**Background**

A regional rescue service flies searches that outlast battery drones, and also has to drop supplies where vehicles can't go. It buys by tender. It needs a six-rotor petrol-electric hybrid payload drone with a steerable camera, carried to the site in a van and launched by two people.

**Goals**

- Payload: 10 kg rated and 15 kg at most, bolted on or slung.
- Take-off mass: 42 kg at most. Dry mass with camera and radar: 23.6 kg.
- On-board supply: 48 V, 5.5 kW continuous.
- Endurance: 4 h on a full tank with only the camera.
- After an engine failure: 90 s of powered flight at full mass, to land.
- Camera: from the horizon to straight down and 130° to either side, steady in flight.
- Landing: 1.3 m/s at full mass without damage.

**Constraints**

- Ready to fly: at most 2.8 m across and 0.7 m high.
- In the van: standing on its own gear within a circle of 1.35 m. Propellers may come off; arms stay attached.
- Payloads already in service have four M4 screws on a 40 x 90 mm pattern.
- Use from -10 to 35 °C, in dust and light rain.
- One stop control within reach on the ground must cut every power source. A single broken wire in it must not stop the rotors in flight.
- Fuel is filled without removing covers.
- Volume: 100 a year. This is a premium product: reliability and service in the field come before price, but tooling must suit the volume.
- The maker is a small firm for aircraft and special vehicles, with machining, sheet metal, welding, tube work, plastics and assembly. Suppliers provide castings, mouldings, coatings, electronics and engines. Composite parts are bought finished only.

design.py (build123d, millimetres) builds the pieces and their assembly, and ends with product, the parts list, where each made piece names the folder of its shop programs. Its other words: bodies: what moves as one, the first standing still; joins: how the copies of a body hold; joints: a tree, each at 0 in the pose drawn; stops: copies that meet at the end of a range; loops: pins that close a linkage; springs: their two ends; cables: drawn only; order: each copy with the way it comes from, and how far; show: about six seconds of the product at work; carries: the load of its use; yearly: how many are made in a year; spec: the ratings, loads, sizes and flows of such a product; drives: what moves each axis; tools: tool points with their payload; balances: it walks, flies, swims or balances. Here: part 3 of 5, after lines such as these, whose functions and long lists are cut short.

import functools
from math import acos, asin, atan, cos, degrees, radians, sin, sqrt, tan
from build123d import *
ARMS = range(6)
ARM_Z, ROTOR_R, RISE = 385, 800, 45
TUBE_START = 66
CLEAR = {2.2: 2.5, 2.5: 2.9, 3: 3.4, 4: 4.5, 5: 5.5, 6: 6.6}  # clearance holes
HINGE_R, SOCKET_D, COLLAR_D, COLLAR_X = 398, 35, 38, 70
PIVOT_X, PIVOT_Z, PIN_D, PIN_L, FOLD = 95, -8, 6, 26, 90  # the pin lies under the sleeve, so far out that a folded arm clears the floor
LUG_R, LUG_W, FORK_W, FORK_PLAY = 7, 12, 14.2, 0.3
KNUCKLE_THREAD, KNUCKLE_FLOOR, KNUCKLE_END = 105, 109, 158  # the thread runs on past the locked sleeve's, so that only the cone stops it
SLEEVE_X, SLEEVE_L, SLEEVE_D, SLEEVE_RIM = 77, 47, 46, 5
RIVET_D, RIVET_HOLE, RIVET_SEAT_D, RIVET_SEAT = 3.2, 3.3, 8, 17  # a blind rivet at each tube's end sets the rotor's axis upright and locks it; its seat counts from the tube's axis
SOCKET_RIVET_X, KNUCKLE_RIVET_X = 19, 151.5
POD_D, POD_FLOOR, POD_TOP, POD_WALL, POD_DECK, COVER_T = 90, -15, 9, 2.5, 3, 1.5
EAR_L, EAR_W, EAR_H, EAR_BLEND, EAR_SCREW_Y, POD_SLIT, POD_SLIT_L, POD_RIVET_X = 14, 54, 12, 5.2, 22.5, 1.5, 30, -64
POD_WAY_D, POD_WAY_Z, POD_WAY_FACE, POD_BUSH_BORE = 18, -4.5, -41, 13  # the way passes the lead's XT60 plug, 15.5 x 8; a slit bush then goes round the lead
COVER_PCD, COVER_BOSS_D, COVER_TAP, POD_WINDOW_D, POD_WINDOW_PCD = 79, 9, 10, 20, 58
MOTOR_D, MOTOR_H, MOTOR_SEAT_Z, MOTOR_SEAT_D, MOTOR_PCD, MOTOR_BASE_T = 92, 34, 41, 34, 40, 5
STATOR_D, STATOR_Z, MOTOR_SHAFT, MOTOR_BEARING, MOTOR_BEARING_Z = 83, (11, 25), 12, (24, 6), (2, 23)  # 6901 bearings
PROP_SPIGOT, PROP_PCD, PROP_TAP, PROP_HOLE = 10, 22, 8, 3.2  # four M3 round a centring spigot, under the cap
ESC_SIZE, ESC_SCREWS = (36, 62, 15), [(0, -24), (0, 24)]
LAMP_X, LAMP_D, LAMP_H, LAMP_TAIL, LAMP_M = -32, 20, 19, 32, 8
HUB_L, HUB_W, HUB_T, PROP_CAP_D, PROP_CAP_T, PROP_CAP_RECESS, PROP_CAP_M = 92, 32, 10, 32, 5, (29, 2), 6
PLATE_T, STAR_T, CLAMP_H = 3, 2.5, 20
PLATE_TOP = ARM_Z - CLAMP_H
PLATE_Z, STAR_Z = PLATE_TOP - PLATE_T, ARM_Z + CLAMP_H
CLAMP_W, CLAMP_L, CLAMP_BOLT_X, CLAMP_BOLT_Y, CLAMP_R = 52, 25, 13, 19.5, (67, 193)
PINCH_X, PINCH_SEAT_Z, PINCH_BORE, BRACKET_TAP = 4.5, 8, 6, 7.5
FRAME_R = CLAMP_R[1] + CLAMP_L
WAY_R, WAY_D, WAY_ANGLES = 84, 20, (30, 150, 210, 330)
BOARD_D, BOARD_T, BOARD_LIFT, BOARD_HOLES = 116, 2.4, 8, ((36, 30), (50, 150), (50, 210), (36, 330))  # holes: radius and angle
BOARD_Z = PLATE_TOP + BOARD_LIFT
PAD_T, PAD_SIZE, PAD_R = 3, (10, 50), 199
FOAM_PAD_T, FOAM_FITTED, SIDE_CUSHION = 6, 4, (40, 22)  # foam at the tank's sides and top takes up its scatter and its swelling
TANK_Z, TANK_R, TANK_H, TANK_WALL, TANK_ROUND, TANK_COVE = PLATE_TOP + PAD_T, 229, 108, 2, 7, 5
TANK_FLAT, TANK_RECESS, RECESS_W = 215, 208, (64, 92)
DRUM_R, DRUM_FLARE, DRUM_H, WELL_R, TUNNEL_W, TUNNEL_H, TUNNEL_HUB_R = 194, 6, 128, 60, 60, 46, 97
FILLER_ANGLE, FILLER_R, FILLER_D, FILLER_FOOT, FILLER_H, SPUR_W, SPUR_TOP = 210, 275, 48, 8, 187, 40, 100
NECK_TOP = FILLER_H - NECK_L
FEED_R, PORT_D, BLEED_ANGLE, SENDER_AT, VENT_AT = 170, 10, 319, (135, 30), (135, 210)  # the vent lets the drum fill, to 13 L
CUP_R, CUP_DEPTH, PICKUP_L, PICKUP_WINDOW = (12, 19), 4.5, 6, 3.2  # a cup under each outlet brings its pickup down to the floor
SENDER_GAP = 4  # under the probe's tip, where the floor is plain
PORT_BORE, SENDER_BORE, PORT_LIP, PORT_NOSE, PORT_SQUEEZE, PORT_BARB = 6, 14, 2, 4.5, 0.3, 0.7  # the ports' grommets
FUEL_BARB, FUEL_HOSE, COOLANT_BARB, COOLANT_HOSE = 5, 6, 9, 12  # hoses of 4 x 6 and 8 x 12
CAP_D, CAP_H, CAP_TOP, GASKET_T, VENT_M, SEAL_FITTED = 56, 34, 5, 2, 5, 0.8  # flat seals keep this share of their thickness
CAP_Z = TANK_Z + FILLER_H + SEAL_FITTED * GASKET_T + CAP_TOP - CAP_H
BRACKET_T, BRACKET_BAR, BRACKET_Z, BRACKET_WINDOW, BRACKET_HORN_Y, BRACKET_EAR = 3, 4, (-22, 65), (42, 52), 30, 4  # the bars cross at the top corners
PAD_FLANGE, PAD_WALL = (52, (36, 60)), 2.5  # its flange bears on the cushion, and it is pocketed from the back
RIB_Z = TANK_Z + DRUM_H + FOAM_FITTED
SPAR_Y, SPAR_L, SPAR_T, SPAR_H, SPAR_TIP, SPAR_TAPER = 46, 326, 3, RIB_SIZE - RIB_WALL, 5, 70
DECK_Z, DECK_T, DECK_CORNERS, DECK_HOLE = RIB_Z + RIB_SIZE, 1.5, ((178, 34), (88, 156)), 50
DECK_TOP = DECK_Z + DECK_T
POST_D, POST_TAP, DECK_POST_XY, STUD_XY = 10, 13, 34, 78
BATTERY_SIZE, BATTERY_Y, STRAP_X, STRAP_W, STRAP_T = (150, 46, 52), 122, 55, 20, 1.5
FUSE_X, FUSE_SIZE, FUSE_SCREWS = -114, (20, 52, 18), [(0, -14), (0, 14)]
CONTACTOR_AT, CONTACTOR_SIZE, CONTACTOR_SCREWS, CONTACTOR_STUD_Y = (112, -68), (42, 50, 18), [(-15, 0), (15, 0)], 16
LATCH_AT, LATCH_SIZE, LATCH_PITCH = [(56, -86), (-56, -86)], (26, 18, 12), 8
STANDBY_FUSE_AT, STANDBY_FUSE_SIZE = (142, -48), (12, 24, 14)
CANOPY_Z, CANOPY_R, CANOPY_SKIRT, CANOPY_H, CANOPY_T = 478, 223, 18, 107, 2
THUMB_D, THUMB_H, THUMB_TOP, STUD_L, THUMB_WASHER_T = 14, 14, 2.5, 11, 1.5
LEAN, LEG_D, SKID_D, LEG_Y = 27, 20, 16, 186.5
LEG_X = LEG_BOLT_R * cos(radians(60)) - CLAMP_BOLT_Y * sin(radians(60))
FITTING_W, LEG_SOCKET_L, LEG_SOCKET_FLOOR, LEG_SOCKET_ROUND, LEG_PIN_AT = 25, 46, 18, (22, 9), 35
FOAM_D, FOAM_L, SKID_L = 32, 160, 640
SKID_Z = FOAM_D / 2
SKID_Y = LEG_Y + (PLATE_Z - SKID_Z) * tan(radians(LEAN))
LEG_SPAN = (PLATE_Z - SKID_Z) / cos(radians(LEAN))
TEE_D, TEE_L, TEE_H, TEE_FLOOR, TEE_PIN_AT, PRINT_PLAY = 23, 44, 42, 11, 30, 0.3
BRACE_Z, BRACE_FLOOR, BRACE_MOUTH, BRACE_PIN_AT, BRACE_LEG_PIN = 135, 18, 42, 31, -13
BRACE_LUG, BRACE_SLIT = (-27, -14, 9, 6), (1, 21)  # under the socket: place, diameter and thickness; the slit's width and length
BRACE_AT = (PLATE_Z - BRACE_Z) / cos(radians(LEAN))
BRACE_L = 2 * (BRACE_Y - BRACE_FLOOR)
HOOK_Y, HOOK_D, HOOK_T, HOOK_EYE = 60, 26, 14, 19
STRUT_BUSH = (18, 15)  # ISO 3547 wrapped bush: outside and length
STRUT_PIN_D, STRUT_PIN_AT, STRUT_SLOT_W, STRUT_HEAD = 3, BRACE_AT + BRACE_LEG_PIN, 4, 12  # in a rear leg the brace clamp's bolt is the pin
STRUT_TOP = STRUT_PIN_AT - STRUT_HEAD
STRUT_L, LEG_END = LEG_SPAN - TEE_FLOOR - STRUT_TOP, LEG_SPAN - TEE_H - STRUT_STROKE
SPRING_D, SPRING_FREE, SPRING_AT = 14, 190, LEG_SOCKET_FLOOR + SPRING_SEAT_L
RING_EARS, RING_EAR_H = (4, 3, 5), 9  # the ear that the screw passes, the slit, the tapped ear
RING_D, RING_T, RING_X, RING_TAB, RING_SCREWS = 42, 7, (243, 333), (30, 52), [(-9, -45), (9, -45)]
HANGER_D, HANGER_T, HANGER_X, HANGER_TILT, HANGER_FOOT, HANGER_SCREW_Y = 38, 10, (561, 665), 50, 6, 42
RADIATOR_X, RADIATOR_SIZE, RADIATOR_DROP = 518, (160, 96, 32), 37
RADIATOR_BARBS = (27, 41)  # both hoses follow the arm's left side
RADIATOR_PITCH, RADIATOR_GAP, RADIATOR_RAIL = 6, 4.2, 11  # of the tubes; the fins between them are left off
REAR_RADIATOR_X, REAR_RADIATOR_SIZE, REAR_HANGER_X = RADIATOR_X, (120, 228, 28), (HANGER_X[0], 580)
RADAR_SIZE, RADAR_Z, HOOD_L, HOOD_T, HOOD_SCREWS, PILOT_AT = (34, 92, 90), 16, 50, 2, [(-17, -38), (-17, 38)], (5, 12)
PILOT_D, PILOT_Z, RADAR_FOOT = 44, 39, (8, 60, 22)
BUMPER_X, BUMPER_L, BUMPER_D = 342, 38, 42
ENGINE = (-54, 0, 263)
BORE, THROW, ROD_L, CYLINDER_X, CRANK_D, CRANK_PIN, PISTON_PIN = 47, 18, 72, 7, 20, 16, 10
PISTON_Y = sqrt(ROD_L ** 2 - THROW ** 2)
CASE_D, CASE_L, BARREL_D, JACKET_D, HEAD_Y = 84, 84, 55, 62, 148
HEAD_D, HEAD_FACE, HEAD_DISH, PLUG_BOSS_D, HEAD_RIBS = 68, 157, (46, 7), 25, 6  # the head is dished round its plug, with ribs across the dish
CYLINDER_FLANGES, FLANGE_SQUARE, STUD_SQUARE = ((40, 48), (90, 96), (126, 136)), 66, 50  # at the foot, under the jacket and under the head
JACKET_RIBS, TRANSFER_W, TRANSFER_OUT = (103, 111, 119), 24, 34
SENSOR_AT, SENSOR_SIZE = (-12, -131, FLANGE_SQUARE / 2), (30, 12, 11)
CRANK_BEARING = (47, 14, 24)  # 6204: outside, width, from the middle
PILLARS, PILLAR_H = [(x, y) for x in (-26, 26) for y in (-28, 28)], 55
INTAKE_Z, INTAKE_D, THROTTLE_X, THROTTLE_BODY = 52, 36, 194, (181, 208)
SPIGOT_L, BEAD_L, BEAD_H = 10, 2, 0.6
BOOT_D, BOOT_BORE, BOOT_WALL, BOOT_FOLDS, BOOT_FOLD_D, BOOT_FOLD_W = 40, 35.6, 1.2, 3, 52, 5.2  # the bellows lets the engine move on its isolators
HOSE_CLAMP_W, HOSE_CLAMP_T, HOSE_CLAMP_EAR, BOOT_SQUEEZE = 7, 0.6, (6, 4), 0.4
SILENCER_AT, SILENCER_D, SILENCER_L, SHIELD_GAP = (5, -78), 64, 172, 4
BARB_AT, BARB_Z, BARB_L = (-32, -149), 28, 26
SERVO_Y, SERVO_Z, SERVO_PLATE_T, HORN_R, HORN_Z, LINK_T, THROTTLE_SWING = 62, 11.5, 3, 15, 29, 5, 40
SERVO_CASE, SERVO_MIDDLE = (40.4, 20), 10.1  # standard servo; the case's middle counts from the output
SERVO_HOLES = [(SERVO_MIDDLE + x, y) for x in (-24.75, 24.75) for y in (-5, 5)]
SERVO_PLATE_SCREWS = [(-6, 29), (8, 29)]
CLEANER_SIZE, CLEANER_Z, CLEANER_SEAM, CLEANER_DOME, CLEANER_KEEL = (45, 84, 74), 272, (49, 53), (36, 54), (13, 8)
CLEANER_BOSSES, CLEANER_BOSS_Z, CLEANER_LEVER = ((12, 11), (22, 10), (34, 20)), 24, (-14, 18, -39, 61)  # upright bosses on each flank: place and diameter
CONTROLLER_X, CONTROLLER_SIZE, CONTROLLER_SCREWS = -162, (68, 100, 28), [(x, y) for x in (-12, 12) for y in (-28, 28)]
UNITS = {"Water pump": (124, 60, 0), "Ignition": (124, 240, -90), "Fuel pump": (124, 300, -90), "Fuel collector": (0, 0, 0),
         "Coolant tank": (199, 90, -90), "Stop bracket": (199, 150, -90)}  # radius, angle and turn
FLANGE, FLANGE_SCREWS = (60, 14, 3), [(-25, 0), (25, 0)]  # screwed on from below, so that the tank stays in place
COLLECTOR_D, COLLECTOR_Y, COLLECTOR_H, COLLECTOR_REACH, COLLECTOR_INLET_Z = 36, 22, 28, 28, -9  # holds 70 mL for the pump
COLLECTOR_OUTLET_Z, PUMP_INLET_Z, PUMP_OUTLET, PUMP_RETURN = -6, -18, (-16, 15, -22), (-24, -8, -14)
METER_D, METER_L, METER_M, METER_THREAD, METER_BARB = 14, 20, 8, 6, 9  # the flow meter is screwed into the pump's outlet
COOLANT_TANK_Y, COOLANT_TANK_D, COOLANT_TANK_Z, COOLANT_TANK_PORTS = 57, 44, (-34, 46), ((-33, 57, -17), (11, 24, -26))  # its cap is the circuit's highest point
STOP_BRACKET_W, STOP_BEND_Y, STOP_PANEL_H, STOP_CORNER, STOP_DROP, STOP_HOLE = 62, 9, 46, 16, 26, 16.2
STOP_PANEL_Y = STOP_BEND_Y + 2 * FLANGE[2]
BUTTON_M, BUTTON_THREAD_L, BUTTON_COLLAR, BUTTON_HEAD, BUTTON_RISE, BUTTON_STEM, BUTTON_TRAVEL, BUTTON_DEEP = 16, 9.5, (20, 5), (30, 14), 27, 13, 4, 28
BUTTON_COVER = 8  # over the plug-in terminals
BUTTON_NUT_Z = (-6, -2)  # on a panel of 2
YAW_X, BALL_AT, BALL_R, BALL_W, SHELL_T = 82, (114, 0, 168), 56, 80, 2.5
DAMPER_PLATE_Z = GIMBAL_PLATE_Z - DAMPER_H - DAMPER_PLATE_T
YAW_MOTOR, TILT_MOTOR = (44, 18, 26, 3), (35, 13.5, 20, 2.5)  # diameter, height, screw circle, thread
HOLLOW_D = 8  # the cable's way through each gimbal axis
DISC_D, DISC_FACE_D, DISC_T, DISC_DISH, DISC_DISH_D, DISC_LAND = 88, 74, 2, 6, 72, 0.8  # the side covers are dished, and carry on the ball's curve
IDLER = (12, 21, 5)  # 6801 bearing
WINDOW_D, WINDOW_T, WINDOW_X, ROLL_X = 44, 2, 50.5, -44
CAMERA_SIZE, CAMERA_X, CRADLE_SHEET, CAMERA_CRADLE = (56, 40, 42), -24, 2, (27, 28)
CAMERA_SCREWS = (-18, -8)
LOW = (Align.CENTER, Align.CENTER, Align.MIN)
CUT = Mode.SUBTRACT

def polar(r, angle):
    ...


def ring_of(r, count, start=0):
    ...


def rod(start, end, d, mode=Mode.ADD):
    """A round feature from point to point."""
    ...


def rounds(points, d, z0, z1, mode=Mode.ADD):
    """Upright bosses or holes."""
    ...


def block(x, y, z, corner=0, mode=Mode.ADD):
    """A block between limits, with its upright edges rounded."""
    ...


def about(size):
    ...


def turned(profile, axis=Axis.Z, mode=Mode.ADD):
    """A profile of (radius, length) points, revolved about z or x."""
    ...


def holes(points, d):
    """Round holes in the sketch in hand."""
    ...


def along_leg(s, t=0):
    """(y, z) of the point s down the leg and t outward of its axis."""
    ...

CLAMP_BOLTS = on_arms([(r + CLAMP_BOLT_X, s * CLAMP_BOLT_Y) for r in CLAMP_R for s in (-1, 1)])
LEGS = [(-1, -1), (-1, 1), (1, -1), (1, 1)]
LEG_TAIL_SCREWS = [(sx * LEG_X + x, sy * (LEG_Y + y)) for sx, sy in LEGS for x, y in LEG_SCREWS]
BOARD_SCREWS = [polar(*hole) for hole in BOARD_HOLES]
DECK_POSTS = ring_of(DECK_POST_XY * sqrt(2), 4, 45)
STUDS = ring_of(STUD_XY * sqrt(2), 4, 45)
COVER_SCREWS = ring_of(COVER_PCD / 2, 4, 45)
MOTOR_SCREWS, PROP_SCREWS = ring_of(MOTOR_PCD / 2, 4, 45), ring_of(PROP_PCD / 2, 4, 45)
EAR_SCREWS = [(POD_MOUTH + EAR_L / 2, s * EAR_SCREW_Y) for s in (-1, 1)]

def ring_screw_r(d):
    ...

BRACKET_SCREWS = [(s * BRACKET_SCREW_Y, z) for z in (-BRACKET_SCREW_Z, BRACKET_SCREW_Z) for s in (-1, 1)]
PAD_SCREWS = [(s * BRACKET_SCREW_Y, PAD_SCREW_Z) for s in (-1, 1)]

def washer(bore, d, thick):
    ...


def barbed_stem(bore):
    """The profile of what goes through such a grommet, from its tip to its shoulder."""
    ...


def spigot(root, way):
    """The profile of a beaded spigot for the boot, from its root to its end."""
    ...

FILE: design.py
def make_motor_base():
    outside, wide = MOTOR_BEARING
    with BuildPart() as base:
        turned([(outside / 2, 0), (POD_D / 2, 0), (POD_D / 2, 2.5), (MOTOR_PCD / 2 + 5, 2.5), (MOTOR_PCD / 2 + 5, MOTOR_BASE_T), (16, MOTOR_BASE_T), (16, 29),
                (outside / 2, 29), (outside / 2, MOTOR_BEARING_Z[1]), (9.5, MOTOR_BEARING_Z[1]), (9.5, MOTOR_BEARING_Z[0] + wide), (outside / 2, MOTOR_BEARING_Z[0] + wide)])
        rounds(ring_of(POD_WINDOW_PCD / 2 + 5, 8), 14, 0, MOTOR_BASE_T, CUT)
        rounds(MOTOR_SCREWS, 4, 0, MOTOR_BASE_T, CUT)
    return base.part


def make_motor_stator():
    with BuildPart() as stator:
        rounds([(0, 0)], STATOR_D, *STATOR_Z)
        turned([(25, STATOR_Z[0] - 4), (STATOR_D / 2 - 2, STATOR_Z[0] - 4), (STATOR_D / 2 - 2, STATOR_Z[1] + 4), (25, STATOR_Z[1] + 4)])
        rounds([(0, 0)], 32, 0, MOTOR_H, CUT)
        with PolarLocations(STATOR_D / 2, 18):
            Box(30, 1.5, 2 * MOTOR_H, mode=CUT)
    return stator.part


def make_motor_bearing():
    return washer(MOTOR_SHAFT + 0.04, *MOTOR_BEARING)


SPIGOT_TOP = MOTOR_SEAT_Z + HUB_T + PROP_CAP_RECESS[1]


def make_motor_bell():
    r, top = MOTOR_D / 2, SPIGOT_TOP
    with BuildPart() as bell:
        turned([(0, 0.5), (MOTOR_SHAFT / 2, 0.5), (MOTOR_SHAFT / 2, MOTOR_H - 3), (STATOR_D / 2 + 0.4, MOTOR_H - 3), (STATOR_D / 2 + 0.4, 3.5), (r - 1, 3.5), (r, 4.5),
                (r, MOTOR_H - 2), (r - 2, MOTOR_H), (MOTOR_SEAT_D / 2, MOTOR_H), (MOTOR_SEAT_D / 2, MOTOR_SEAT_Z), (PROP_SPIGOT / 2, MOTOR_SEAT_Z),
                (PROP_SPIGOT / 2, top - 0.4), (PROP_SPIGOT / 2 - 0.4, top), (0, top)])
        rounds([(0, 0)], PROP_CAP_M, MOTOR_SEAT_Z, top, CUT)
        rounds(PROP_SCREWS, 3, MOTOR_SEAT_Z - PROP_TAP, MOTOR_SEAT_Z, CUT)
        rounds([polar(22, a) for a in (-30, 30, 150, 210)], 5.5, MOTOR_H, MOTOR_H + 2.5)  # heads of the seat's screws
    return bell.part


def make_speed_controller():
    x, y, z = ESC_SIZE
    with BuildPart() as box:
        block(about(x), about(y), (0, z - 3), 4)
        for side in (-1, 1):  # capacitors
            rod((-x / 2 + 2, side * 20, z - 5), (x / 2 - 12, side * 20, z - 5), 10)
        rounds(ESC_SCREWS, 3, 0, 6, CUT)
    return box.part


def make_lamp():
    with BuildPart() as lamp:
        turned([(0, -LAMP_H), (LAMP_D / 2, -LAMP_H), (LAMP_D / 2, 0), (LAMP_M / 2, 0), (LAMP_M / 2, 7), (0, 7)])
        fillet(lamp.edges().group_by(Axis.Z)[0], 6)
        with BuildPart() as tail:  # the lens runs on under the mount's neck
            with BuildSketch(Plane.XZ):
                Polygon((0, -2), (-LAMP_TAIL, -2), (-LAMP_TAIL, -LAMP_H / 2 - 2), (0, 1 - LAMP_H), align=None)
            extrude(amount=LAMP_D / 2 - 3, both=True)
            fillet(tail.edges().filter_by(lambda e: e.center().Z < -3 and e.center().X < -1), 4)
    return lamp.part


# ======== Bought: the generator set

def both_cylinders():
    return Locations(Rot(0, 0, 0), Rot(0, 0, 180))


def engine_cylinder():
    """Barrel, water jacket and head, along z from the crankshaft."""
    (foot, _), (_, jacket), (_, head) = CYLINDER_FLANGES
    studs, (dish, deep) = ring_of(STUD_SQUARE / sqrt(2), 4, 45), HEAD_DISH
    with BuildPart() as barrel:
        rounds([(0, 0)], HEAD_D, head, HEAD_FACE)
        fillet(barrel.edges().group_by(Axis.Z)[-1], 4)
        turned([(PLUG_BOSS_D / 2, HEAD_FACE - deep), (dish / 2 - 3, HEAD_FACE - deep), (dish / 2, HEAD_FACE), (PLUG_BOSS_D / 2, HEAD_FACE)], mode=CUT)
        with Locations((0, 0, head)):
            with PolarLocations(HEAD_D / 4 + 1, HEAD_RIBS, 30):
                Box(HEAD_D / 2 - 14, 3, HEAD_FACE - head - 2, align=LOW)
        rounds([(0, 0)], PLUG_BOSS_D - 4, HEAD_Y, HEAD_FACE, CUT)
        rounds(ring_of(HEAD_D / 2 - 5, HEAD_RIBS), 12, head, HEAD_FACE - 2)
        rounds(ring_of(HEAD_D / 2 - 5, HEAD_RIBS), 8, HEAD_FACE - 4, HEAD_FACE, CUT)
        rounds(ring_of(HEAD_D / 2 - 5, HEAD_RIBS), 6.5, HEAD_FACE - 4, HEAD_FACE - 1)  # the head's screws, sunk in their bosses
        rounds([(0, 0)], BARREL_D, foot / 2, jacket)
        rounds([(0, 0)], JACKET_D, jacket, head)
        for z in JACKET_RIBS:
            rounds([(0, 0)], HEAD_D, z - 1.5, z + 1.5)
        for flange_z in CYLINDER_FLANGES:
            block(about(FLANGE_SQUARE), about(FLANGE_SQUARE), flange_z, 8)
        rounds(studs, 11, jacket, head)
        rounds(studs, 6, foot, jacket)
        for z in (CYLINDER_FLANGES[0][1], head):  # the studs' nuts
            with BuildSketch(Plane.XY.offset(z)):
                with Locations(*studs):
                    RegularPolygon(5, 6, major_radius=False)
            extrude(amount=5)
        with BuildSketch(Plane.XZ):  # transfer ports
            Polygon(*[(side * u, z) for side in (-1, 1) for u, z in ((TRANSFER_OUT, foot + 1), (TRANSFER_OUT, jacket - 26), (BORE / 2 - 1, jacket - 12))[::-side]], align=None)
        extrude(amount=TRANSFER_W / 2, both=True)
    return barrel.part

def make_crankcase():
    outside, wide, inner = CRANK_BEARING
    x, barrel = -CYLINDER_X, engine_cylinder()
    with BuildPart() as case:
        rod((-CASE_L / 2, 0, 0), (CASE_L / 2, 0, 0), CASE_D)
        rod((-CASE_L / 2 - 38, 0, 0), (0, 0, 0), 44)
        rounds(PILLARS, 14, 10, PILLAR_H)
        with both_cylinders():
            add(Pos(x, 0, 0) * Rot(90, 0, 0) * barrel)
            rod((x, -66, 0), (x, -66, -38), 34)  # exhaust port
            rod((*BARB_AT, BARB_Z - 20), (*BARB_AT, HEAD_D / 2), 15)
            rod((*BARB_AT, BARB_Z), (*BARB_AT, HEAD_D), 15.4, CUT)  # spot face
            rod((x, -28, 0), (x, -HEAD_Y + 31, 0), BORE + 0.1, CUT)
            rod((x, -HEAD_Y + 31, 0), (x, -HEAD_Y, 0), 12, CUT)
        rod((-inner + 3, 0, 0), (inner - 3, 0, 0), 72, CUT)
        rod((-inner - wide, 0, 0), (inner + wide, 0, 0), outside, CUT)
        rod((-CASE_L, 0, 0), (0, 0, 0), CRANK_D + 0.5, CUT)
        rounds(PILLARS, 5, PILLAR_H - 13, PILLAR_H, CUT)
    return case.part


def make_head_sensor():
    x, y, z = SENSOR_SIZE
    with BuildPart() as sensor:
        block(about(x), about(y - 2), (0, 3), 3)
        block(about(x - 8), about(y), (3, z), 2)
        fillet(sensor.edges().group_by(Axis.Z)[-1], 1.5)
    return sensor.part


def make_crankshaft():
    with BuildPart() as crank:
        rod((-100, 0, 0), (-12, 0, 0), CRANK_D)
        rod((12, 0, 0), (CRANK_BEARING[2] + CRANK_BEARING[1] - 1, 0, 0), CRANK_D)
        for x0, x1 in ((-19, -12), (-2, 2), (12, 19)):
            rod((x0, 0, 0), (x1, 0, 0), 60)
        rod((-12, 0, THROW), (-2, 0, THROW), CRANK_PIN)
        rod((2, 0, -THROW), (12, 0, -THROW), CRANK_PIN)
    return crank.part


def make_crank_bearing():
    return washer(CRANK_D + 0.04, *CRANK_BEARING[:2])


def make_con_rod():
    with BuildPart() as link:
        with BuildSketch():
            Circle(13)
            Rectangle(ROD_L, 11, align=(Align.MIN, Align.CENTER))
            with Locations((ROD_L, 0)):
                Circle(8)
            holes([(0, 0)], CRANK_PIN + 0.06)
            holes([(ROD_L, 0)], PISTON_PIN + 0.06)
        extrude(amount=4.85, both=True)
    return link.part


def make_piston():
    with BuildPart() as piston:
        rod((0, -20, 0), (0, 22, 0), BORE)
        block((-5.2, 5.2), (-20, 14), (-18, 18), mode=CUT)
        rod((0, -20, 0), (0, -8, 0), BORE - 5, CUT)
        rod((-6, 0, 0), (6, 0, 0), PISTON_PIN)
    return piston.part


def make_generator_stator():
    with BuildPart() as stator:
        rod((-80, 0, 0), (-56, 0, 0), 106)
        rod((-80, 0, 0), (-56, 0, 0), 44, CUT)
        with Locations(*[Rot(20 * i, 0, 0) for i in range(18)]):
            add(Solid.make_box(24, 2, 22, Plane((-80, -1, 34))), mode=CUT)
    return stator.part


def make_generator_rotor():
    with BuildPart() as rotor:
        turned([(CRANK_D / 2, -100), (18, -100), (18, -92), (58, -92), (61, -89), (61, -54), (53.5, -54), (53.5, -87), (18, -87), (18, -82), (CRANK_D / 2, -82)], Axis.X)
        for y, z in ring_of(38, 6):
            rod((-92, y, z), (-87, y, z), 22, CUT)
    return rotor.part


def make_spark_plug():
    with BuildPart() as plug:
        turned([(0, -30), (6, -30), (6, 0), (10, 0), (10, 5), (7, 7), (7, 12), (0, 12)])
    return plug.part


def make_coolant_barb():
    r = COOLANT_BARB / 2
    with BuildPart() as barb:
        turned([(3, 0), (6, 0), (6, BARB_L - 12), (r - 0.5, BARB_L - 12), (r - 0.5, BARB_L - 5), (r, BARB_L - 5), (r - 0.8, BARB_L), (3, BARB_L)])
        with BuildSketch():
            RegularPolygon(6.5, 6, major_radius=False)
            Circle(3, mode=CUT)
        extrude(amount=7)
    return barb.part


def make_intake_pipe():
    start = CASE_L / 2
    with BuildPart() as pipe:
        with BuildLine(Plane.XZ) as path:
            FilletPolyline((start, 18), (start + 14, 18), (start + 44, INTAKE_Z), (THROTTLE_BODY[0], INTAKE_Z), radius=22)
        with BuildSketch(Plane.YZ.offset(start)):
            with Locations((0, 18)):
                Circle(INTAKE_D / 2 - 2)
                Circle(INTAKE_D / 2 - 4, mode=CUT)
        sweep(path=path.line)
    return pipe.part


def make_throttle_body():
    """Its origin is the middle of the butterfly."""
    x0, x1 = (x - THROTTLE_X for x in THROTTLE_BODY)
    with BuildPart() as body:
        turned([(0, x0), (20, x0), (20, x1), *spigot(x1, 1)], Axis.X)
        rounds([(0, 0)], 14, -22, HORN_Z - 6)
        block((-10, 12), (10, 36), (SERVO_Z - SERVO_PLATE_T - 10, SERVO_Z - SERVO_PLATE_T), 3)
        rod((0, 0, 0), (0, -34, 0), 12)  # injector
        rod((0, -34, 0), (0, -44, 0), FUEL_BARB)
        rod((x0, 0, 0), (x1 + SPIGOT_L, 0, 0), INTAKE_D - 8, CUT)
        rounds([(0, 0)], 6.05, -22, HORN_Z, CUT)
        rounds(SERVO_PLATE_SCREWS, 3, SERVO_Z - SERVO_PLATE_T - 8, SERVO_Z, CUT)
    return body.part


def horn():
    with BuildPart() as arm:
        with BuildSketch(Plane.XY.offset(HORN_Z - 4.5)):
            SlotCenterPoint((HORN_R / 2, 0), (HORN_R, 0), 9)
            holes([(HORN_R, 0)], 3)
        extrude(amount=4.5)
    return arm.part


def make_throttle_valve():
    with BuildPart() as valve:
        with Locations(Rot(0, 0, 45)):
            rod((0, -0.6, 0), (0, 0.6, 0), INTAKE_D - 9.2)
        rounds([(0, 0)], 6, -21, HORN_Z)
        add(horn())
    return valve.part


def make_servo_case():
    half = SERVO_CASE[0] / 2
    with BuildPart() as case:
        block((SERVO_MIDDLE - half, SERVO_MIDDLE + half), about(SERVO_CASE[1]), (SERVO_Z - 26.7, SERVO_Z + 10), 1)
        block((SERVO_MIDDLE - 27.25, SERVO_MIDDLE + 27.25), about(SERVO_CASE[1]), (SERVO_Z, SERVO_Z + 2.5), 1.6)
        rounds([(0, 0)], 13, SERVO_Z + 10, SERVO_Z + 11.6)
        rounds(SERVO_HOLES, 4.4, SERVO_Z, SERVO_Z + 2.5, CUT)
        rounds([(0, 0)], 6, SERVO_Z + 4, SERVO_Z + 11.6, CUT)
    return case.part


def make_servo_horn():
    with BuildPart() as output:
        rounds([(0, 0)], 5.9, SERVO_Z + 4.2, HORN_Z)
        add(horn())
    return output.part


def make_silencer():
    x, z = SILENCER_AT
    r, half = SILENCER_D / 2, SILENCER_L / 2
    with BuildPart() as can:
        rod((x, -half, z), (x, half, z), SILENCER_D)
        fillet(can.edges().filter_by(GeomType.CIRCLE), 8)
        rod((x + 2, -half + 2, z + 12), (x + 2, -half - 24, z + 12), 26)  # tail pipe
        with BuildSketch(Plane.XZ):  # heat shield toward the camera
            with Locations((x, z)):
                Circle(r + SHIELD_GAP + 0.6)
                Circle(r + SHIELD_GAP, mode=CUT)
            with Locations((x + r / 2, z)):
                Rectangle(r, 3 * r, align=(Align.MIN, Align.CENTER), mode=Mode.INTERSECT)
        extrude(amount=half - 10, both=True)
        for s in (-1, 1):
            rod((x, s * 50, z), (x + r + SHIELD_GAP + 1, s * 50, z), 8)
        for s in (-1, 1):
            rod((s * CYLINDER_X, s * 66, -38), (s * CYLINDER_X, s * 66, z + 12), 28)
        rod((x, 1 - half + 7, z), (x, half - 8, z), SILENCER_D - 1.6, CUT)
        rod((x + 2, -half + 9, z + 12), (x + 2, -half - 24, z + 12), 23, CUT)
    return can.part


def make_air_cleaner():
    """A bowl with bossed flanks under a domed lid; it breathes through a slot underneath."""
    (x, y, z), (seam, lid), (keel, drop) = CLEANER_SIZE, CLEANER_SEAM, CLEANER_KEEL
    axis = ENGINE[2] + INTAKE_Z - CLEANER_Z
    ears = [(u, s * (y / 2 + 1)) for u in (7, x - 6) for s in (-1, 1)]
    with BuildPart() as box:
        block((0, x), about(y), (0, seam), 7)
        fillet(box.edges().group_by(Axis.Z)[0], 3)
        block((x - keel, x - 1), about(y - 8), (-drop, drop), 3)
        with BuildPart() as belly:
            block((x - 10, x + 5), about(y - 18), (-drop / 2, seam - 2))
            fillet(belly.faces().sort_by(Axis.X)[-1].edges() + belly.edges().filter_by(Axis.X), 7)
        with BuildPart() as dome:
            for level, (length, width) in ((lid, (x, y)), (z, CLEANER_DOME)):
                with BuildSketch(Plane.XY.offset(level)):
                    RectangleRounded(length, width, 12, align=(Align.MIN, Align.CENTER))
            loft()
            fillet(dome.edges().group_by(Axis.Z)[-1], 8)
        block((0, x + 3), about(y + 6), CLEANER_SEAM, 7)
        rounds(ears, 10, seam - 3, lid)
        rounds(ears, 6, lid, lid + 3)  # the lid's screws
        block((x / 2, x), about(RING_TAB[0]), (lid, z - 1), 2)
        for u, d in CLEANER_BOSSES:
            with BuildPart() as bosses:
                rounds([(u, s * (y / 2 + 5 - d / 2)) for s in (-1, 1)], d, CLEANER_BOSS_Z, seam)
                fillet(bosses.edges().group_by(Axis.Z)[0], 3)
        start, end, side, high = CLEANER_LEVER
        with BuildPart():  # the lever that frees the element
            block((start, end), (side - 4, side + 4), (high - 2, high + 2), 3)
            rounds([(end - 4, side + 1)], 7, lid, high)
        with BuildPart(mode=Mode.PRIVATE) as outlet:
            turned([(0, 6), (BOOT_D / 2, 6), (BOOT_D / 2, 0), *spigot(0, -1)], Axis.X)
        add(Pos(0, 0, axis) * outlet.part)
        block((4, x - 10), about(y - 12), (4, lid), 4, CUT)  # the element's chamber
        block((8, x - keel - 4), about(y - 24), (0, 4), 4, CUT)
        rod((-SPIGOT_L, 0, axis), (12, 0, axis), INTAKE_D - 8, CUT)
        for u, v in RING_SCREWS:
            rod((x - 8, u, ARM_Z + v - CLEANER_Z), (x, u, ARM_Z + v - CLEANER_Z), 4, CUT)
    return box.part


RADIATOR_SCREWS = [(x + HANGER_T / 2 - RADIATOR_X, s * HANGER_SCREW_Y) for x in HANGER_X for s in (-1, 1)]
REAR_RADIATOR_SCREWS = [(x + HANGER_T / 2 - REAR_RADIATOR_X, s * HANGER_SCREW_Y) for x in REAR_HANGER_X for s in (-1, 1)]


def radiator(size, screws, side):
    """Flat tubes between two end tanks, with two rails for the hangers; side: that of its barbs."""
    x, y, z = size
    rows = [RADIATOR_PITCH * (i + 0.5) for i in range(y // RADIATOR_PITCH // 2 - 1)]
    with BuildPart() as core:
        block((0, x), about(y), (-z, 0), 2)
        block((14, x - 6), about(RADIATOR_SIZE[1] - 2 * RADIATOR_RAIL), (-3, 0), mode=CUT)
        with Locations(*[(x / 2 + 4, s * row, -z / 2) for row in rows if abs(row - HANGER_SCREW_Y) > RADIATOR_RAIL / 2 for s in (-1, 1)]):
            Box(x - 22, RADIATOR_GAP, z, mode=CUT)
        for barb in RADIATOR_BARBS:
            rod((-12, side * barb, -z / 2), (0, side * barb, -z / 2), COOLANT_BARB)
        rounds(screws, 4, -9, 0, CUT)
    return core.part


def make_radiator():
    return radiator(RADIATOR_SIZE, RADIATOR_SCREWS, 1)


def make_rear_radiator():
    return radiator(REAR_RADIATOR_SIZE, REAR_RADIATOR_SCREWS, -1)


def make_generator_controller():
    x, y, z = CONTROLLER_SIZE
    with BuildPart() as box:
        block(about(x), about(y), (-z, 0), 4)
        with Locations((0, 0, -z)):
            with GridLocations(1, 8, 1, 11):
                Box(x, 5, 18, mode=CUT)
        rounds(CONTROLLER_SCREWS, CLEAR[3], -z, 0, CUT)
        rounds(CONTROLLER_SCREWS, 7, -z, -FLANGE[2], CUT)
    return box.part


def flange():
    """The foot by which a unit hangs under the lower plate."""
    with BuildPart() as foot:
        block(about(FLANGE[0]), about(FLANGE[1]), (-FLANGE[2], 0), 4)
        rounds(FLANGE_SCREWS, CLEAR[3], -FLANGE[2], 0, CUT)
    return foot.part


def pump(d, length):
    """A round pump on a foot, hung under the frame."""
    with BuildPart() as unit:
        add(flange())
        block(about(18), about(40), (-12, 0), 3)
        rod((0, -length / 2, -d / 2 - 4), (0, length / 2, -d / 2 - 4), d)
    return unit.part


def make_water_pump():
    with BuildPart() as unit:
        add(pump(36, 48))
        rod((0, -34, -22), (0, 34, -22), COOLANT_BARB)
    return unit.part


PUMP_THREAD = (PUMP_OUTLET, (PUMP_OUTLET[0] + METER_THREAD + 2, *PUMP_OUTLET[1:]))


def make_fuel_pump():
    with BuildPart() as unit:
        add(pump(28, 54))
        rod((0, -37, PUMP_INLET_Z), (0, 0, PUMP_INLET_Z), FUEL_BARB)
        for end, d in ((PUMP_RETURN, FUEL_BARB), (PUMP_OUTLET, METER_D)):
            rod((0, *end[1:]), end, d)
        rod(*PUMP_THREAD, METER_M, CUT)
        rod((0, -16, -22), (26, -16, -22), 16)  # shut-off solenoid on the inlet
    return unit.part


def make_flow_meter():
    with BuildPart() as meter:
        turned([(0, -METER_THREAD), (METER_M / 2, -METER_THREAD), (METER_M / 2, 0), (METER_D / 2, 0), (METER_D / 2, METER_L), (FUEL_BARB / 2, METER_L),
                (FUEL_BARB / 2, METER_L + METER_BARB), (0, METER_L + METER_BARB)])
        for s in (-1, 1):  # flats for a spanner
            block(sorted((s * (METER_D / 2 - 1), s * METER_D)), about(METER_D), (0, METER_L / 2), mode=CUT)
    return meter.part


def make_ignition():
    with BuildPart() as box:
        block(about(34), about(62), (-22, 0), 3)
        add(flange())
    return box.part


COLLECTOR_INLETS = {a: (Vector(0, COLLECTOR_Y if a < 180 else -COLLECTOR_Y, COLLECTOR_INLET_Z), Vector(polar(1, a))) for a in range(30, 360, 60)}  # root and way
COLLECTOR_OUTLET = (Vector(0, -COLLECTOR_Y, COLLECTOR_OUTLET_Z), Vector(polar(1, UNITS["Fuel pump"][1])))


def make_fuel_collector():
    """A sealed pot without valves: the pump sucks through it from any wet sump, and the six sumps find one level through it."""
    with BuildPart() as pot:
        with BuildSketch():
            SlotCenterToCenter(2 * COLLECTOR_Y, COLLECTOR_D, rotation=90)
        extrude(amount=-COLLECTOR_H)
        for root, out in [*COLLECTOR_INLETS.values(), COLLECTOR_OUTLET]:
            rod(root, root + out * COLLECTOR_REACH, FUEL_BARB)
        add(flange())
    return pot.part


def make_coolant_tank():
    bottom, top = COOLANT_TANK_Z
    with BuildPart() as bottle:
        rounds([(0, COOLANT_TANK_Y)], COOLANT_TANK_D, bottom, top)
        fillet(bottle.edges().filter_by(GeomType.CIRCLE), 3)
        rounds([(0, COOLANT_TANK_Y)], 30, top, top + 12)  # pressure cap
        block(about(20), (0, COOLANT_TANK_Y), (-8, 0))
        add(flange())
        inlet, outlet = COOLANT_TANK_PORTS
        rod(inlet, (0, *inlet[1:]), COOLANT_BARB)
        rod(outlet, (outlet[0], COOLANT_TANK_Y, outlet[2]), COOLANT_BARB)
    return bottle.part


def tank_elbow(standpipe):
    end = -PORT_NOSE - 2 - standpipe
    with BuildPart() as elbow:
        turned([(0, -PORT_NOSE - 2), *barbed_stem(PORT_BORE), (6, PORT_LIP), (6, PORT_LIP + 2), (4, PORT_LIP + 2), (4, 15), (0, 15)])
        rounds([(0, 0)], PORT_BORE - 1, end, 0)
        rod((0, 0, 11), (-16, 0, 11), FUEL_BARB)
        rod((0, 0, end), (0, 0, 13.2), 3.5, CUT)
        rod((0, 0, 11), (-16, 0, 11), 3, CUT)
    return elbow.part


def make_tank_fitting():
    """Its stem ends in a cage of 25 micron mesh, which when wet holds air back against 3 kPa of suction; the mesh is left off"""
    foot = -PORT_NOSE - 2
    with BuildPart() as pickup:
        add(tank_elbow(PICKUP_L))
        rounds([(0, 0)], PORT_BORE - 1, foot - PICKUP_L, foot - PICKUP_L + 1)
        block(about(PORT_BORE), about(PICKUP_WINDOW), (foot - PICKUP_L + 1, foot), mode=CUT)
    return pickup.part


def make_bleed_fitting():
    """The regulator's return, with any air that the pump has drawn, leaves its standpipe under the drum's roof."""
    return tank_elbow(DRUM_H - 12)


def make_level_sender():
    deep = DRUM_H - TANK_WALL - SENDER_GAP
    with BuildPart() as sender:
        turned([(0, -deep), (6, -deep), (6, -PORT_NOSE - 4), *barbed_stem(SENDER_BORE), (15, PORT_LIP), (15, 10), (0, 10)])
    return sender.part


def make_rollover_valve():
    with BuildPart() as valve:
        turned([(0, -PORT_NOSE - 2), *barbed_stem(PORT_BORE), (10, PORT_LIP), (10, 20), (0, 20)])
        fillet(valve.edges().group_by(Axis.Z)[-1], 5)
        rounds([(0, 0)], FUEL_BARB, 20, 26)
    return valve.part


def make_cap_vent():
    with BuildPart() as vent:
        turned([(1, -CAP_TOP), (VENT_M / 2, -CAP_TOP), (VENT_M / 2, 0), (4, 0), (4, 3), (2.5, 3), (2.5, 30), (7, 32), (10.5, 37), (10.5, 40), (7, 44),
                (2.5, 46), (3, 62), (1, 62)])
    return vent.part


# ======== Bought: avionics and sensors

MODULES = {"Flight controller": (72, 46, 18, 4), "Bus hub": (56, 44, 14, 5), "Power module": (60, 34, 18, 3), "Radio": (80, 54, 22, 4)}


def module(x, y, z, sockets):
    """A cased module with a row of plug sockets at each end."""
    with BuildPart() as case:
        block(about(x), about(y), (0, z), 3)
        chamfer(case.edges().group_by(Axis.Z)[-1], 1)
        with Locations((0, 0, z / 2)):
            with GridLocations(x - 3, y / (sockets + 0.5), 2, sockets):
                Box(3, 7, 5, mode=CUT)
    return case.part


def make_flight_controller():
    return module(*MODULES["Flight controller"])


def make_bus_hub():
    return module(*MODULES["Bus hub"])


def make_power_module():
    return module(*MODULES["Power module"])


def make_radio():
    with BuildPart() as radio:
        add(module(*MODULES["Radio"]))
        block(about(40), about(40), (22, 30), 3)
        turned([(7, 24), (18.5, 24), (18.5, 30), (7, 30)], mode=CUT)  # fan
        for x in (-31, 31):
            rounds([(x, 16)], 8, 22, 62)  # aerials
    return radio.part


def make_satellite_receiver():
    with BuildPart() as puck:
        Cylinder(26, 17, align=LOW)
        fillet(puck.edges().group_by(Axis.Z)[-1], 7)
    return puck.part


def make_battery_fuse():
    x, y, z = FUSE_SIZE
    with BuildPart() as holder:
        block(about(x), about(y), (0, z), 3)
        block(about(x - 4), about(y - 8), (z, z + 6), 2)  # cover over the link's bolts
        rounds(FUSE_SCREWS, 3, 0, 8, CUT)
    return holder.part


def make_standby_fuse():
    x, y, z = STANDBY_FUSE_SIZE
    with BuildPart() as holder:
        block(about(x), about(y), (0, z), 2)
        block(about(x - 4), about(y / 2), (z, z + 4), 1)  # cap over the blade fuse
    return holder.part


def make_stop_latch():
    x, y, z = LATCH_SIZE
    with BuildPart() as case:
        block(about(x), about(y), (0, z), 2)
        with Locations((0, 0, z)):
            with GridLocations(LATCH_PITCH, 1, 3, 1):
                Box(5, 9, 6, mode=CUT)  # plug sockets
    return case.part


def make_contactor():
    x, y, z = CONTACTOR_SIZE
    with BuildPart() as case:
        block(about(x), about(y), (0, z), 3)
        rounds([(0, -CONTACTOR_STUD_Y), (0, CONTACTOR_STUD_Y)], 14, z, z + 8)  # booted studs
        rounds(CONTACTOR_SCREWS, 3, 0, 8, CUT)
    return case.part


def make_stop_body():
    collar, high = BUTTON_COLLAR
    with BuildPart() as body:
        turned([(0, -BUTTON_THREAD_L), (BUTTON_M / 2, -BUTTON_THREAD_L), (BUTTON_M / 2, 0), (collar / 2, 0), (collar / 2, high - 1), (collar / 2 - 1, high), (0, high)])
        rounds([(0, 0)], BUTTON_STEM + 0.3, high - BUTTON_TRAVEL - 1, high, CUT)
    return body.part


def make_stop_head():
    d, high = BUTTON_HEAD
    with BuildPart() as head:
        rounds([(0, 0)], d, BUTTON_RISE - high, BUTTON_RISE)
        fillet(head.edges().group_by(Axis.Z)[-1], high / 2)
        rounds([(0, 0)], BUTTON_STEM, BUTTON_COLLAR[1] - 0.8, BUTTON_RISE - high)
    return head.part


def make_stop_nut():
    with BuildPart() as ring:
        rounds([(0, 0)], BUTTON_COLLAR[0], *BUTTON_NUT_Z)
        rounds([(0, 0)], BUTTON_M, *BUTTON_NUT_Z, CUT)
        rounds(ring_of(BUTTON_COLLAR[0] / 2, 12), 2, *BUTTON_NUT_Z, CUT)
    return ring.part


def make_stop_contacts():
    with BuildPart() as contacts:
        block(about(BUTTON_COLLAR[0]), about(BUTTON_COLLAR[0]), (-BUTTON_THREAD_L - 6, -BUTTON_THREAD_L), 2)
        for s in (-1, 1):
            block(sorted((s * 0.15, s * 8.65)), about(17.8), (-BUTTON_DEEP, -BUTTON_THREAD_L - 6))
        block(about(BUTTON_COLLAR[0] - 2), about(BUTTON_COLLAR[0] - 2), (-BUTTON_DEEP - BUTTON_COVER, -BUTTON_DEEP), 2)
    return contacts.part


def make_battery():
    x, y, z = BATTERY_SIZE
    with BuildPart() as pack:
        Box(x, y, z, align=LOW)
        fillet(pack.edges().filter_by(Axis.X), 2)
    return pack.part


def make_radar():
    x, y, z = RADAR_SIZE
    with BuildPart() as radar:
        block((-x, 0), about(y), (0, z), 2)
        block((0, 2), (-y / 2 + 4, y / 2 - 12), (42, z - 4))  # radome
        block((0, 6), (y / 2 - 10, y / 2 - 2), (0, z))  # edge strip
        for s in (-1, 1):  # a foot on each side of the ring's tab
            block((0, RADAR_FOOT[0]), sorted((s * (RING_TAB[0] / 2 + 1), s * RADAR_FOOT[1] / 2)), (0, RADAR_FOOT[2]))
        for u, v in RING_SCREWS:
            rod((-8, u, -v - RADAR_Z), (0, u, -v - RADAR_Z), 4, CUT)
        rounds(HOOD_SCREWS, 3, z - 7, z, CUT)
    return radar.part


def make_pilot_camera():
    with BuildPart() as camera:
        rounds([(0, 0)], 26, 0, PILOT_Z)
        with Locations((0, 0, PILOT_Z)):
            Sphere(PILOT_D / 2)
        rod((PILOT_D / 2 - 2, 0, PILOT_Z), (PILOT_D, 0, PILOT_Z), 14, CUT)
        rounds([(0, 0)], 4, 0, 8, CUT)
    return camera.part


def gimbal_stator(d, high, circle, thread):
    with BuildPart() as stator:
        turned([(HOLLOW_D / 2 + 1.05, 0), (d / 2, 0), (d / 2, 4.5), (d / 2 - 3, 4.5), (d / 2 - 3, high - 4.5), (HOLLOW_D / 2 + 1.05, high - 4.5)])
        rounds(ring_of(circle / 2, 4, 45), thread, 0, 4.5, CUT)
    return stator.part


def gimbal_bell(d, high, circle, thread):
    with BuildPart() as bell:
        turned([(HOLLOW_D / 2, 0.5), (HOLLOW_D / 2 + 1, 0.5), (HOLLOW_D / 2 + 1, high - 4.3), (d / 2 - 2.7, high - 4.3), (d / 2 - 2.7, 5), (d / 2, 5), (d / 2, high), (HOLLOW_D / 2, high)])
        rounds(ring_of(circle / 2, 4, 45), thread, high - 4.3, high, CUT)
    return bell.part


def make_idler_inner():
    return washer(IDLER[0], 14.9, IDLER[2])


def make_idler_outer():
    return washer(15, *IDLER[1:])


def make_camera():
    x, y, z = CAMERA_SIZE
    with BuildPart() as camera:
        block((0, x), about(y), about(z), 2)
        rod((x, 0, 0), (x + 12, 0, 0), 36)
        rod((x + 10, 0, 0), (x + 12, 0, 0), 30, CUT)
        for u in CAMERA_SCREWS:
            for s in (-1, 1):
                rod((u - CAMERA_X, s * y / 2, 0), (u - CAMERA_X, s * (y / 2 - 6), 0), 2.5, CUT)
    return camera.part


def make_window():
    with BuildPart() as glass:
        Cylinder(WINDOW_D / 2, WINDOW_T, align=LOW)
    return glass.part


def make_gimbal_driver():
    with BuildPart() as driver:
        block(about(11), about(34), (0, 9), 1.5)
    return driver.part


# ======== Where each copy stands

FLIP = Rot(180, 0, 0)
ALONG_X, ALONG_Y, AGAINST_X, AGAINST_Y = Rot(0, 90, 0), Rot(-90, 0, 0), Rot(0, -90, 0), Rot(90, 0, 0)  # where a piece's z points
ARM = [Pos(0, 0, ARM_Z) * Rot(0, 0, 60 * k) for k in ARMS]
HINGE = [a * Pos(HINGE_R, 0, 0) for a in ARM]
POD = [a * Pos(ROTOR_R, 0, RISE * (k % 2)) for k, a in enumerate(ARM)]
MOTOR = [p * Pos(0, 0, POD_TOP) for p in POD]
PROP = [m * Pos(0, 0, MOTOR_SEAT_Z) * Rot(0, 0, 90) for m in MOTOR]
COVER = [p * Pos(0, 0, POD_FLOOR - COVER_T) for p in POD]
PIVOT = [h * Pos(PIVOT_X, 0, PIVOT_Z) for h in HINGE]
BRACKET = [a * Location(Plane.YZ.offset(FRAME_R)) for a in ARM]
SOCKET = [Pos(sx * LEG_X, sy * LEG_Y, PLATE_Z) * Rot(0, 0, 90 - 90 * sy) for sx, sy in LEGS]
LEG = [s * Rot(180 + LEAN, 0, 0) for s in SOCKET]  # z runs down the leg
TEE = [leg * Pos(0, 0, LEG_SPAN) * FLIP for leg in LEG]
STRUT = [leg * Pos(0, 0, STRUT_TOP) for leg in LEG]
BRACE_CLAMP = [s * Pos(0, *along_leg(BRACE_AT)) for s in SOCKET[:2]]
HOOK = [Pos(-LEG_X, s * HOOK_Y, BRACE_Z) * Rot(0, 0, -90) * Pos(-HOOK_T / 2, 0, 0) for s in (-1, 1)]
RING = [ARM[0] * Pos(RING_X[0], 0, 0), ARM[0] * Pos(RING_X[1], 0, 0) * FLIP]
HANGER = [ARM[0] * Pos(x, 0, 0) for x in HANGER_X] + [ARM[2] * Pos(x, 0, 0) for x in REAR_HANGER_X]
REAR_RADIATOR = ARM[2] * Pos(REAR_RADIATOR_X, 0, -RADIATOR_DROP)
RADIATOR, RADAR = ARM[0] * Pos(RADIATOR_X, 0, -RADIATOR_DROP), ARM[0] * Pos(RING_X[1], 0, RADAR_Z)
HOOD = RADAR * Pos(0, 0, RADAR_SIZE[2])
TANK, FILLER, DECK = Pos(0, 0, TANK_Z), Pos(*polar(FILLER_R, FILLER_ANGLE), 0), Pos(0, 0, DECK_TOP)
NECK_BAND = TANK * FILLER * Pos(0, 0, NECK_TOP - HOSE_CLAMP_W - 0.5) * Rot(0, 0, FILLER_ANGLE)  # its ear points outward
CRANK = Pos(*ENGINE)
CYLINDER = [CRANK, CRANK * Rot(0, 0, 180)]
THROTTLE = CRANK * Pos(THROTTLE_X, 0, INTAKE_Z)
SERVO = THROTTLE * Pos(0, SERVO_Y, 0)
ROD_LEAN = degrees(acos(PISTON_Y / ROD_L))
BALL, YAW = Pos(*BALL_AT), Pos(YAW_X, 0, DAMPER_PLATE_Z)
PITCH_SEAT = BALL_W / 2 + DISC_T + TILT_MOTOR[1]
DISC = [BALL * Pos(0, BALL_W / 2, 0) * ALONG_Y, BALL * Pos(0, -BALL_W / 2, 0) * AGAINST_Y]
PITCH_MOTOR, ROLL_MOTOR = BALL * Pos(0, PITCH_SEAT, 0) * AGAINST_Y, BALL * Pos(ROLL_X, 0, 0) * ALONG_X
UNDER = {name: Pos(*polar(r, a), PLATE_Z) * Rot(0, 0, a + turn) for name, (r, a, turn) in UNITS.items()}
METER = UNDER["Fuel pump"] * Pos(*PUMP_OUTLET) * AGAINST_X
FLOOR_PORT = [TANK * Rot(0, 0, a) * Pos(FEED_R, 0, -CUP_DEPTH) * FLIP for a in range(30, 360, 60)] + [TANK * Rot(0, 0, BLEED_ANGLE) * Pos(FEED_R, 0, 0) * FLIP]
VALVE_PORT = [TANK * Pos(*polar(*VENT_AT), DRUM_H)]
SENDER_PORT = [TANK * Pos(*polar(*SENDER_AT), DRUM_H)]
BUTTON = UNDER["Stop bracket"] * Pos(0, STOP_PANEL_Y, -STOP_DROP) * ALONG_Y
OUTER_RIVETS = [(h * Pos(KNUCKLE_RIVET_X, RIVET_SEAT, 0) * ALONG_Y, p * Pos(POD_RIVET_X, 0, RIVET_SEAT)) for h, p in zip(HINGE, POD)]
CLAMP = [a * Pos(r, 0, 0) * half for a in ARM for half in (FLIP, Location()) for r in CLAMP_R]


def spread(places, points, z=0, turn=Location()):
    return [place * Pos(x, y, z) * turn for place in places for x, y in points]


def level(points, z, turn=Location()):
    return spread([Location()], points, z, turn)


def ring_screw(place, d, thick, tilt=0):
    return place * Rot(-tilt, 0, 0) * Pos(thick / 2, -RING_EARS[0] - RING_EARS[1] / 2, ring_screw_r(d)) * AGAINST_Y


CROSS_BOLTS = ([leg * Pos(0, 0, LEG_PIN_AT) * (ALONG_X if sx * sy < 0 else AGAINST_X) for leg, (sx, sy) in zip(LEG, LEGS)]
               + [tee * Pos(0, 0, TEE_PIN_AT) * ALONG_Y for tee in TEE]
               + [leg * Pos(0, 0, STRUT_PIN_AT) * ALONG_X for leg in LEG[:2]]
               + [clamp * Pos(0, -BRACE_PIN_AT, 0) * turn for clamp, turn in zip(BRACE_CLAMP, (ALONG_X, AGAINST_X))])
BRACE_SCREWS = [clamp * Pos(0, *BRACE_LUG[:2]) * turn for clamp, turn in zip(BRACE_CLAMP, (ALONG_X, AGAINST_X))]
NUT_BOLTS = [(x, y) for x, y in CLAMP_BOLTS if abs(abs(x) - LEG_X) > 0.1 or abs(y) < LEG_Y]  # the other four go into the leg sockets

PLACES = {
    "Lower plate": [Pos(0, 0, PLATE_Z)],
    "Upper plate": [Pos(0, 0, STAR_Z)],
    "Grommet": level([polar(WAY_R, a) for a in WAY_ANGLES], PLATE_TOP),
    "Well grommet": [Pos(0, 0, STAR_Z + STAR_T)],
    "Deck grommet": [DECK],
    "Root clamp": CLAMP,
    "Pinch screw": spread(CLAMP, [(PINCH_X, CLAMP_BOLT_Y)], PINCH_SEAT_Z),
    "Clamp dowel": [a * Pos(CLAMP_R[0] + CLAMP_BOLT_X, 0, -CLAMP_H) for a in ARM],
    "Clamp bolt": level(CLAMP_BOLTS, STAR_Z + STAR_T),
    "Clamp nut": level(NUT_BOLTS, PLATE_Z, FLIP),
    "Distribution board": [Pos(0, 0, BOARD_Z)],
    "Board standoff": level(BOARD_SCREWS, PLATE_TOP),

    "Board screw": level(BOARD_SCREWS, PLATE_Z, FLIP) + level(BOARD_SCREWS, BOARD_Z + BOARD_T),
    "Inner tube": [a * Pos(TUBE_START, 0, 0) * ALONG_X for a in ARM],
    "Hinge socket": HINGE,
    "Hinge knuckle": HINGE,
    "Hinge bush": [p * Pos(0, s * LUG_W / 2, 0) * turn for p in PIVOT for s, turn in ((-1, AGAINST_Y), (1, ALONG_Y))],
    "Hinge pin": [p * Pos(0, -PIN_L / 2, 0) * ALONG_Y for p in PIVOT],
    "Lock sleeve": [h * Pos(SLEEVE_X, 0, 0) * ALONG_X for h in HINGE],
    "Straight tube": [h * Pos(KNUCKLE_FLOOR, 0, 0) * ALONG_X for h in HINGE[::2]],
    "Bent tube": [h * Pos(KNUCKLE_FLOOR, 0, 0) for h in HINGE[1::2]],
    "Tube rivet": [h * Pos(SOCKET_RIVET_X, RIVET_SEAT, 0) * ALONG_Y for h in HINGE] + [rivet for pair in OUTER_RIVETS[::2] for rivet in pair],
    "Bent tube rivet": [rivet for pair in OUTER_RIVETS[1::2] for rivet in pair],
    "Motor mount": POD,
    "Pod bush": [p * Pos(POD_WAY_FACE, 0, POD_WAY_Z) * ALONG_X for p in POD],
    "Mount screw": spread(POD, EAR_SCREWS, EAR_H / 2),
    "Motor base": MOTOR,
    "Motor stator": MOTOR,
    "Motor bearing": [m * Pos(0, 0, z) for m in MOTOR for z in MOTOR_BEARING_Z],
    "Motor bell": MOTOR,
    "Motor screw": spread(POD, MOTOR_SCREWS, POD_TOP - POD_DECK, FLIP),
    "Pod cover": COVER,
    "Cover screw": spread(COVER, COVER_SCREWS, 0, FLIP),
    "Speed controller": [c * Pos(0, 0, COVER_T) for c in COVER],
    "Controller screw": spread(COVER, ESC_SCREWS, 0, FLIP),
    "Red lamp": [COVER[k] * Pos(LAMP_X, 0, 0) for k in (0, 1, 5)],
    "Green lamp": [COVER[k] * Pos(LAMP_X, 0, 0) for k in (2, 3, 4)],
    "Lamp nut": [c * Pos(LAMP_X, 0, COVER_T) for c in COVER],
    "Propeller CCW": PROP[::2],
    "Propeller CW": PROP[1::2],
    "Propeller cap": [p * Pos(0, 0, HUB_T) for p in PROP],
    "Propeller screw": spread(PROP, PROP_SCREWS, HUB_T),
    "Cap screw": [p * Pos(0, 0, HUB_T + PROP_CAP_T) for p in PROP],
    "Arm bumper": [ARM[4] * Pos(BUMPER_X, 0, 0) * ALONG_X],
    "Arm ring": RING,
    "Radiator hanger": HANGER,
    "Payload clamp": HOOK,
    "Ring screw": ([ring_screw(r, RING_D, RING_T) for r in RING] + [ring_screw(h, HANGER_D, HANGER_T, HANGER_TILT) for h in HANGER]
                   + [ring_screw(h, HOOK_D, HOOK_T) for h in HOOK]),
    "Tab screw": [r * Pos(RING_T, y, z) * ALONG_X for r in RING for y, z in RING_SCREWS],
    "Radiator": [RADIATOR],
    "Rear radiator": [REAR_RADIATOR],
    "Radiator screw": spread([RADIATOR], RADIATOR_SCREWS, HANGER_FOOT) + spread([REAR_RADIATOR], REAR_RADIATOR_SCREWS, HANGER_FOOT),
    "Radar": [RADAR],
    "Radar hood": [HOOD],
    "Hood screw": spread([HOOD], HOOD_SCREWS, HOOD_T),
    "Pilot camera": spread([HOOD], [PILOT_AT], HOOD_T),
    "Pilot screw": spread([HOOD], [PILOT_AT], 0, FLIP),
    "Tank": [TANK],
    "Tank cushion": ([Rot(0, 0, 30 + 60 * k) * Pos(PAD_R, 0, PLATE_TOP) for k in ARMS]
                     + [DECK * Pos(x * (BATTERY_SIZE[0] + PAD_SIZE[0]) / 2, y * BATTERY_Y, 0) for x, y in LEGS]),  # these four are the batteries' end stops
    "Deck cushion": level([(x * DECK_POST_XY, y * BATTERY_Y) for x, y in LEGS], RIB_Z - FOAM_PAD_T),
    "Side cushion": spread(BRACKET, [(0, sum(PAD_FLANGE[1]) / 2)], TANK_RECESS - FRAME_R),
    "Port grommet": FLOOR_PORT + VALVE_PORT,
    "Sender grommet": SENDER_PORT,
    "Tank fitting": FLOOR_PORT[:6],
    "Bleed fitting": FLOOR_PORT[6:],
    "Level sender": SENDER_PORT,
    "Rollover valve": VALVE_PORT,
    "Filler neck": [TANK * FILLER * Pos(0, 0, NECK_TOP)],
    "Neck band": [NECK_BAND],
    "Cap gasket": [TANK * FILLER * Pos(0, 0, FILLER_H)],
    "Filler cap": [FILLER * Pos(0, 0, CAP_Z)],
    "Cap vent": [FILLER * Pos(0, 0, CAP_Z + CAP_H)],
    "Tank bracket": BRACKET,
    "Tank pad": BRACKET,
    "Bracket screw": spread(BRACKET, BRACKET_SCREWS, BRACKET_T),
    "Pad screw": spread(BRACKET, PAD_SCREWS, BRACKET_T),
    "Deck post": level(DECK_POSTS, STAR_Z + STAR_T),
    "Deck": [Pos(0, 0, DECK_Z)],
    "Deck rib": level([(-DECK_POST_XY, 0), (DECK_POST_XY, 0)], RIB_Z),
    "Deck spar": [Pos(0, s * SPAR_Y + SPAR_T / 2, DECK_Z) * AGAINST_Y for s in (-1, 1)],
    "Deck column": [Pos(0, 0, STAR_Z + STAR_T)],
    "Post screw": level(DECK_POSTS, STAR_Z, FLIP) + level(DECK_POSTS, DECK_TOP) + level(STUDS, DECK_Z, FLIP),
    "Canopy post": level(STUDS, DECK_TOP),
    "Canopy": [Pos(0, 0, CANOPY_Z)],
    "Canopy washer": level(STUDS, CANOPY_Z + CANOPY_H),
    "Thumb nut": level(STUDS, CANOPY_Z + CANOPY_H + SEAL_FITTED * THUMB_WASHER_T),
    "Battery": [DECK * Pos(0, s * BATTERY_Y, 0) for s in (-1, 1)],
    "Battery fuse": [DECK * Pos(FUSE_X, 0, 0)],
    "Fuse screw": spread([Pos(FUSE_X, 0, DECK_Z)], FUSE_SCREWS, 0, FLIP),
    "Contactor": [DECK * Pos(*CONTACTOR_AT)],
    "Contactor screw": spread([Pos(*CONTACTOR_AT, DECK_Z)], CONTACTOR_SCREWS, 0, FLIP),
    "Battery strap": [DECK * Pos(x * STRAP_X, y * BATTERY_Y, 0) for x, y in LEGS],
    "Flight controller": [DECK * Pos(0, s * 66, 0) for s in (-1, 1)],
    "Satellite receiver": [DECK * Pos(s * 152, 0, 0) for s in (-1, 1)],
    "Radio": [DECK * Pos(-75, 0, 0) * Rot(0, 0, 90)],
    "Power module": [DECK * Pos(74, 21, 0), DECK * Pos(-114, 60, 0)],
    "Bus hub": [DECK * Pos(72, -20, 0)],
    "Standby fuse": [DECK * Pos(*STANDBY_FUSE_AT)],
    "Stop latch": spread([DECK], LATCH_AT),
    "Leg socket": SOCKET,
    "Leg screw": level(LEG_TAIL_SCREWS, PLATE_TOP),
    "Rear leg": [leg * Pos(0, 0, LEG_SOCKET_FLOOR) for leg in LEG[:2]],
    "Front leg": [leg * Pos(0, 0, LEG_SOCKET_FLOOR) for leg in LEG[2:]],
    "Spring seat": [leg * Pos(0, 0, LEG_SOCKET_FLOOR) for leg in LEG],
    "Strut spring": [leg * Pos(0, 0, SPRING_AT) for leg in LEG],
    "Strut guide": STRUT,
    "Strut": STRUT,
    "Strut bush": [leg * Pos(0, 0, LEG_END - STRUT_BUSH[1]) * Rot(0, 0, 90) for leg in LEG],
    "Strut pin": [leg * Pos(-LEG_D / 2, 0, STRUT_PIN_AT) * ALONG_X * Rot(0, 0, -90) for leg in LEG[2:]],
    "Skid tee": TEE,
    "Brace clamp": BRACE_CLAMP,
    "Brace": [Pos(-LEG_X, -BRACE_L / 2, BRACE_Z) * ALONG_Y],
    "Skid": [Pos(-SKID_L / 2, s * SKID_Y, SKID_Z) * ALONG_X for s in (-1, 1)],
